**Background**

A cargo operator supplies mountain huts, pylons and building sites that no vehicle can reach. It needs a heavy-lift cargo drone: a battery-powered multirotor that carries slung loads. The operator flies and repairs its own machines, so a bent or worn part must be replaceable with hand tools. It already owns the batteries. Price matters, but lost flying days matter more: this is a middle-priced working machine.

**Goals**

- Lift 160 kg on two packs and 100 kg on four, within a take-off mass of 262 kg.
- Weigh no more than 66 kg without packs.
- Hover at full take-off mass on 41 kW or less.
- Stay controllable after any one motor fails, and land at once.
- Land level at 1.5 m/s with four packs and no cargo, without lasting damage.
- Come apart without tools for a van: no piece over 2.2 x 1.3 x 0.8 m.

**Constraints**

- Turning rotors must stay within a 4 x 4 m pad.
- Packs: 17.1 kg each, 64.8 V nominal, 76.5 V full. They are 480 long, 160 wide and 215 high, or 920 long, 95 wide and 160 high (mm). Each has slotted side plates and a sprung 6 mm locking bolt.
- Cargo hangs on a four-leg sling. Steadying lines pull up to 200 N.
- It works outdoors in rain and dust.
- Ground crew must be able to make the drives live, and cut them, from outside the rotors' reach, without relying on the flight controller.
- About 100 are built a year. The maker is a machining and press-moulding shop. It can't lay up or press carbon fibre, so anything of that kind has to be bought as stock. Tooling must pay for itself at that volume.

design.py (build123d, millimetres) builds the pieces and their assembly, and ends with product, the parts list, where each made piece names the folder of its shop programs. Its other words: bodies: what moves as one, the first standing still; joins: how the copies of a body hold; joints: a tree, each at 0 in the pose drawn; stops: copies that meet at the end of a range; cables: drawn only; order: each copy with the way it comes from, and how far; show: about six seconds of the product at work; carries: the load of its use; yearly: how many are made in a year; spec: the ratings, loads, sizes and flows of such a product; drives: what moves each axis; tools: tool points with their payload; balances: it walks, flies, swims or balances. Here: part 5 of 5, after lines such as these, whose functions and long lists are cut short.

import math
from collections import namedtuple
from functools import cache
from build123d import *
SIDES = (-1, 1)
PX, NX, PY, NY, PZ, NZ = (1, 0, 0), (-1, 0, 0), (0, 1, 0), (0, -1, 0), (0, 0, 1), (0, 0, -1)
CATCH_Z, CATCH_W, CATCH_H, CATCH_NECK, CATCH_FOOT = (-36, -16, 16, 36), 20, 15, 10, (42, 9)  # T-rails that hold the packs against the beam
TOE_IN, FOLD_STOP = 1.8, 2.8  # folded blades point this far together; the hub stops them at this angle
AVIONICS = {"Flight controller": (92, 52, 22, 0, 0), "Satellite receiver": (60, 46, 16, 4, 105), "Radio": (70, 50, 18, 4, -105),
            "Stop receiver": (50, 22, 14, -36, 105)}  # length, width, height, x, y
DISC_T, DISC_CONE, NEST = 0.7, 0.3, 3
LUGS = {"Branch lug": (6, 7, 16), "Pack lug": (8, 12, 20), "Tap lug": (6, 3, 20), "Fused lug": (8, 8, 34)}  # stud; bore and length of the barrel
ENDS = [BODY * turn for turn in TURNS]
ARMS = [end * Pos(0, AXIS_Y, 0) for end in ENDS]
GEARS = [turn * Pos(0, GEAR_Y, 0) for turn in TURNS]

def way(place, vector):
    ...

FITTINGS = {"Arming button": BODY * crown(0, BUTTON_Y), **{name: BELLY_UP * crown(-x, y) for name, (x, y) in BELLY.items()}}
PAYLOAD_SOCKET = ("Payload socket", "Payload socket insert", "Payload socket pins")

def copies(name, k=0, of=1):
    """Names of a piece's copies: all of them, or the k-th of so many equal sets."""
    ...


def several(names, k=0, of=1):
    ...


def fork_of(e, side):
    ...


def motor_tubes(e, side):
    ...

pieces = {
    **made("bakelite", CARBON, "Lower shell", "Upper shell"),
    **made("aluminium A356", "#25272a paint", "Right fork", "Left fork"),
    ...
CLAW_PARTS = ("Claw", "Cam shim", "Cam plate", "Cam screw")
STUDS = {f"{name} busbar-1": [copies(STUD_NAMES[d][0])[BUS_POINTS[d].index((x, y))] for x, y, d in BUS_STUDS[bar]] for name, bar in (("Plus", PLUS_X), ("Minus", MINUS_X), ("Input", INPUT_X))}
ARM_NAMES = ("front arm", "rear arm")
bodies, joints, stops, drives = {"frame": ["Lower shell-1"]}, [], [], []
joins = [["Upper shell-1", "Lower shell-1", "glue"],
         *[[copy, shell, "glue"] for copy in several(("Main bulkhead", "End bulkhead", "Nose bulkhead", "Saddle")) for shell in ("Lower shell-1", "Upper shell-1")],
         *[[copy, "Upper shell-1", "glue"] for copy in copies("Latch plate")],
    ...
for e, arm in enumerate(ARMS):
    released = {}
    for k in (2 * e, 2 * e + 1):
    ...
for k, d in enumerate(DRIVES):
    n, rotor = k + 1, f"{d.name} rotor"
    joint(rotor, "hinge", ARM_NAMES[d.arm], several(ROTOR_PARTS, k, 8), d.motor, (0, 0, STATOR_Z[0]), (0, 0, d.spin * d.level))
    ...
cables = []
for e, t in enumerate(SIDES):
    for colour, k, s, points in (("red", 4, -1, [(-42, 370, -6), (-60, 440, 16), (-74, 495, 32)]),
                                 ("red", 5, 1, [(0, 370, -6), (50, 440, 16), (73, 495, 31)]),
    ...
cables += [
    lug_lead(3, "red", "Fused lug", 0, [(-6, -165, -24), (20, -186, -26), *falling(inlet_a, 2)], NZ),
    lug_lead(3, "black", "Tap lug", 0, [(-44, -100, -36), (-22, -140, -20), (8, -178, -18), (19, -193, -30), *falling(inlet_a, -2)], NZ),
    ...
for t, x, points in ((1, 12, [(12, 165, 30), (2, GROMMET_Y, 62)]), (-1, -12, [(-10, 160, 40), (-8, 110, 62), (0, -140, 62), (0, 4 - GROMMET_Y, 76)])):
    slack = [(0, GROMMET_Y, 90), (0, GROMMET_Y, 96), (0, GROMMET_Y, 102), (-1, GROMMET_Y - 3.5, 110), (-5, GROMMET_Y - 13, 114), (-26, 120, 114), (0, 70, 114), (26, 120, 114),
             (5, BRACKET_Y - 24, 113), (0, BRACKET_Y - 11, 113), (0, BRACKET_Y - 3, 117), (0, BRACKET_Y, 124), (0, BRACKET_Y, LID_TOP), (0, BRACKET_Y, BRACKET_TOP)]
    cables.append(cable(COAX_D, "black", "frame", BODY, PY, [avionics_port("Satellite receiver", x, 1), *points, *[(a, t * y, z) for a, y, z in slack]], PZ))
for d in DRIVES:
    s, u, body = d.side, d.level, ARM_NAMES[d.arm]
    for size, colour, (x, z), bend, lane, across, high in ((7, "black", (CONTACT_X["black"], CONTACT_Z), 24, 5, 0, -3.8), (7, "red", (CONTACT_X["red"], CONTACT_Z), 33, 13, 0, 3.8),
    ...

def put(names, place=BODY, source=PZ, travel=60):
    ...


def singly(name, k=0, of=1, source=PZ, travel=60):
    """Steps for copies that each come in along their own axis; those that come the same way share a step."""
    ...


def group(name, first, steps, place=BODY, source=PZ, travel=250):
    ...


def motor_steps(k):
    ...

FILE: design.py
def arm_steps(e):
    arm = ARMS[e]
    steps = [put(copies("Arm tube", e, 2), arm, PX, 700), put(several(("Key pin", "Thick key pin"), e, 2), arm, PY, 110), *singly("Plug rivet nut", e, 2)]
    for k, (side, tie) in enumerate(zip(SIDES, copies("Fork tie", e, 2))):
        branches = [put(motor_tubes(e, side), arm, (side, 0, 0), 90), *singly("Stub dowel", 2 * e + k, 4, NZ, 20), put([tie], arm, (side, 0, 0), 120),
                    put(copies("Tube cap", 2 * e + k, 4), arm, (side, 0, 0), 20)]
        steps += group(f"{ARM_NAMES[e]} side {side}", [fork_of(e, side)], branches, arm, (side, 0, 0), 120)
    steps += [*singly("Fork dowel", e, 2, NZ, 20), *[step for stage in zip(*[motor_steps(k) for k in range(4 * e, 4 * e + 4)]) for unit in stage for step in unit]]
    steps += [put(copies("Arm plug", e, 2), arm, NY), put(copies("Plug screw", e, 2), arm, NY), put(copies("Face seal", e, 2), arm, NY)]  # once the controllers' leads hang out of the window
    steps = group(ARM_NAMES[e], copies("Arm sleeve", e, 2), steps, arm, PY, 150)
    for k in (2 * e, 2 * e + 1):
        steps += group(f"claw {k + 1}", copies("Claw", k, 4), [put(copies(name, k, 4), arm, PY, 20) for name in CLAW_PARTS[1:]], arm, PY, 60)
    steps += [put(copies("Swing bolt", e, 2)), *[put(copies("Clamp pin", k, 4), arm, (s, 0, 0), 45) for k, s in zip((2 * e, 2 * e + 1), SIDES)],
              *[put(copies("Clamp spring", e, 2)[k::2 * NEST], arm, PY, 30) for k in range(2 * NEST)], put(copies("Cam saddle", e, 2), arm, PY, 30)]
    for n in (2 * e + 1, 2 * e + 2):
        steps += group(f"lever {n}", [f"Cam lever-{n}"], [put([f"Barrel nut-{n}"], arm, PX, 30)], arm, PY, 60)
    return steps + singly("Safety pin", e, 2, travel=30)


def dowelled(puck, e, dowels_from, source):
    """Steps for the two sockets or spigots of a gear frame, with their dowels pressed in first."""
    name = f"Leg {puck.lower()}"
    return [step for k in (2 * e, 2 * e + 1)
            for step in group(f"dowelled {name} {k + 1}", copies(name, k, 4), [put(copies(f"{puck} dowel", k, 4), source=dowels_from, travel=20)], source=source, travel=60)]


def gear_steps():
    steps = []
    for e in range(2):
        frame = [*dowelled("Spigot", e, NZ, PZ), *singly("Spigot screw", e, 2), *singly("Lug rivet nut", e, 2), put(copies("Tie lug", e, 2), source=NZ), *singly("Lug screw", e, 2),
                 *[put(copies("Shoulder spacer", 2 * e + k, 4), GEARS[e], (s, 0, 0), 100) for k, s in enumerate(SIDES)],
                 *singly("Leg", e, 2, PX, 90), *singly("Shoulder bolt", e, 2, travel=70), *singly("Shoulder nut", e, 2),
                 *singly("Skid clamp", e, 2, PX), *singly("Leg bolt", e, 2, travel=70), *singly("Leg nut", e, 2)]
        steps += group(f"gear frame {e + 1}", copies("Gear beam", e, 2), frame, source=NZ, travel=60)
    return [*steps, *singly("Lock screw"), put(copies("Skid"), source=PY, travel=1100), *singly("Skid screw"), *singly("Skid nut", travel=30), *singly("Foot", source=PY)]


tray = [put(several(AVIONICS)), *singly("Avionics screw")]
deck = [*[step for bar, studs in STUDS.items() for step in group(f"studded {bar}", [bar], [put(studs, source=NZ, travel=30)], travel=60)],
        put(several(("Board standoff", "Tray post", "Branch post", "Pack post"))), put(several(("Busbar screw", "Standoff nut", "Post screw")), source=NZ),
        put(copies("Post washer")), put(copies("Tray damper"))]
power = [put(several(("Power board", "Signal board"))), put(copies("Board screw")), *singly("Lead clip", travel=20),
         put(several(("Branch fuse", "Pack fuse"))), put(several(("Soft start switch", *LUGS)), travel=120), put(several(("Busbar nut", "Main nut", "Switch screw"))), put(copies("Terminal cap")),
         *group("tray", ["Avionics tray-1"], tray), *singly("Tray nut")]
upper = [*singly("Battery socket", source=NZ, travel=30), *singly("Socket hood"), *singly("Hood screw"), put(copies("Latch plate"), source=NZ),
         *singly("Cover insert", travel=20), *singly("Hatch gasket"), *singly("Crown grommet"), *singly("Arming button"), *singly("Arming button nut")]
lid = [put(copies("Antenna grommet")), put(copies("Lid bracket")), put(copies("Antenna plate")), *singly("Bracket screw"), put(copies("Satellite antenna")),
       *singly("Lid hook"), *singly("Hook screw"), *singly("Hook nut")]
order = [
    {"put": ["Lower shell-1"]}, put(several(("Main bulkhead", "End bulkhead", "Nose bulkhead")), travel=220),
    put(copies("Saddle"), travel=220), *singly("Key cap", travel=25), put(copies("Heat sink"), source=NZ),
    *[step for name in ("Radio antenna", "Radio antenna nut", "Stop antenna", "Stop antenna nut") for step in singly(name)],
    put(several(PAYLOAD_SOCKET), FITTINGS["Payload socket"], NZ), *singly("Payload socket nut"),
    *group("deck", ["Deck-1"], deck), *singly("Deck screw"), *power, *group("upper shell", ["Upper shell-1"], upper),
    *[step for e, arm in enumerate(ARMS) for step in group(f"receptacle {e + 1}", copies("Arm receptacle", e, 2), [put(copies("Flange seal", e, 2), arm, NY, 40)], arm, PY, 60)],
    *singly("Receptacle screw"),
    *singly("Battery rail"), *singly("Rail screw"), *singly("Battery catch"), *singly("Catch screw"),
    *[{"put": [nut], "path": [[-20 * s, 0, 0], [0, 0, 60 - z], [-30 * s, 0, 0], [0, 0, 100]]} for k, s in enumerate(SIDES) for nut, z in zip(copies("Catch nut", k, 2), CATCH_Z)],
    *singly("Cradle dowel", travel=30), *singly("Cradle"), *singly("Cradle bolt"), put(several(("Cargo eye", "Eye bolt")), source=NZ),
    *[step for e in range(2) for step in group(f"gear bar {e + 1}", copies("Gear bar", e, 2), [*singly("Bar plate", e, 2, PX, 200), *dowelled("Socket", e, PZ, NZ), *singly("Socket screw", e, 2)], source=NZ)],
    *singly("Bar bolt"), *gear_steps(), *singly("Hatch cover"), *singly("Cover screw"), *group("lid", ["Lid-1"], lid),
    *[{"put": several(("Latch base", "Latch lever", "Latch bail"), e, 2), "path": [way(end, (0, -4, 0)), [0, 0, 60]]} for e, end in enumerate(ENDS)],
    *singly("Latch screw"), *arm_steps(0), *arm_steps(1),
]

BLADE_JOINTS = [j["name"] for j in joints if "blade" in j["name"]]
product = {
    "name": "Heavy-lift coaxial quadcopter",
    "yearly": 100,
    "pieces": pieces, "bodies": bodies, "joins": joins, "joints": joints, "stops": stops, "drives": drives, "cables": cables, "order": order,
    "balances": True,
    "tools": [{"on": "Cargo eye-1", "at": [0, 0, 0], "payload_kg": 160}],  # the sling's four legs, one from each eye, meet in its hook between the skids
    "carries": [{"on": copies("Cargo eye"), "newtons": 1570}, {"on": copies("Gear bar"), "newtons": 671}],  # 160 kg of cargo; four packs of 17.1 kg
    "show": [{"move": {name: 90 + TOE_IN for name in BLADE_JOINTS}, "seconds": 1.5},
             {"move": {d["joint"]: 1440 for d in drives}, "seconds": 3.5, "steady": True},
             {"move": {name: 0 for name in BLADE_JOINTS}, "seconds": 1}],
    "spec": {"grams": 66000, "size": [1960, None, 705], "volts": 64.8, "watts": 41000,
             "loads": [{"on": hub, "newtons": 690, "way": [0, 0, 1]} for hub in copies("Hub", 0, 4)]},  # peak thrust of the two rotors of a corner
}
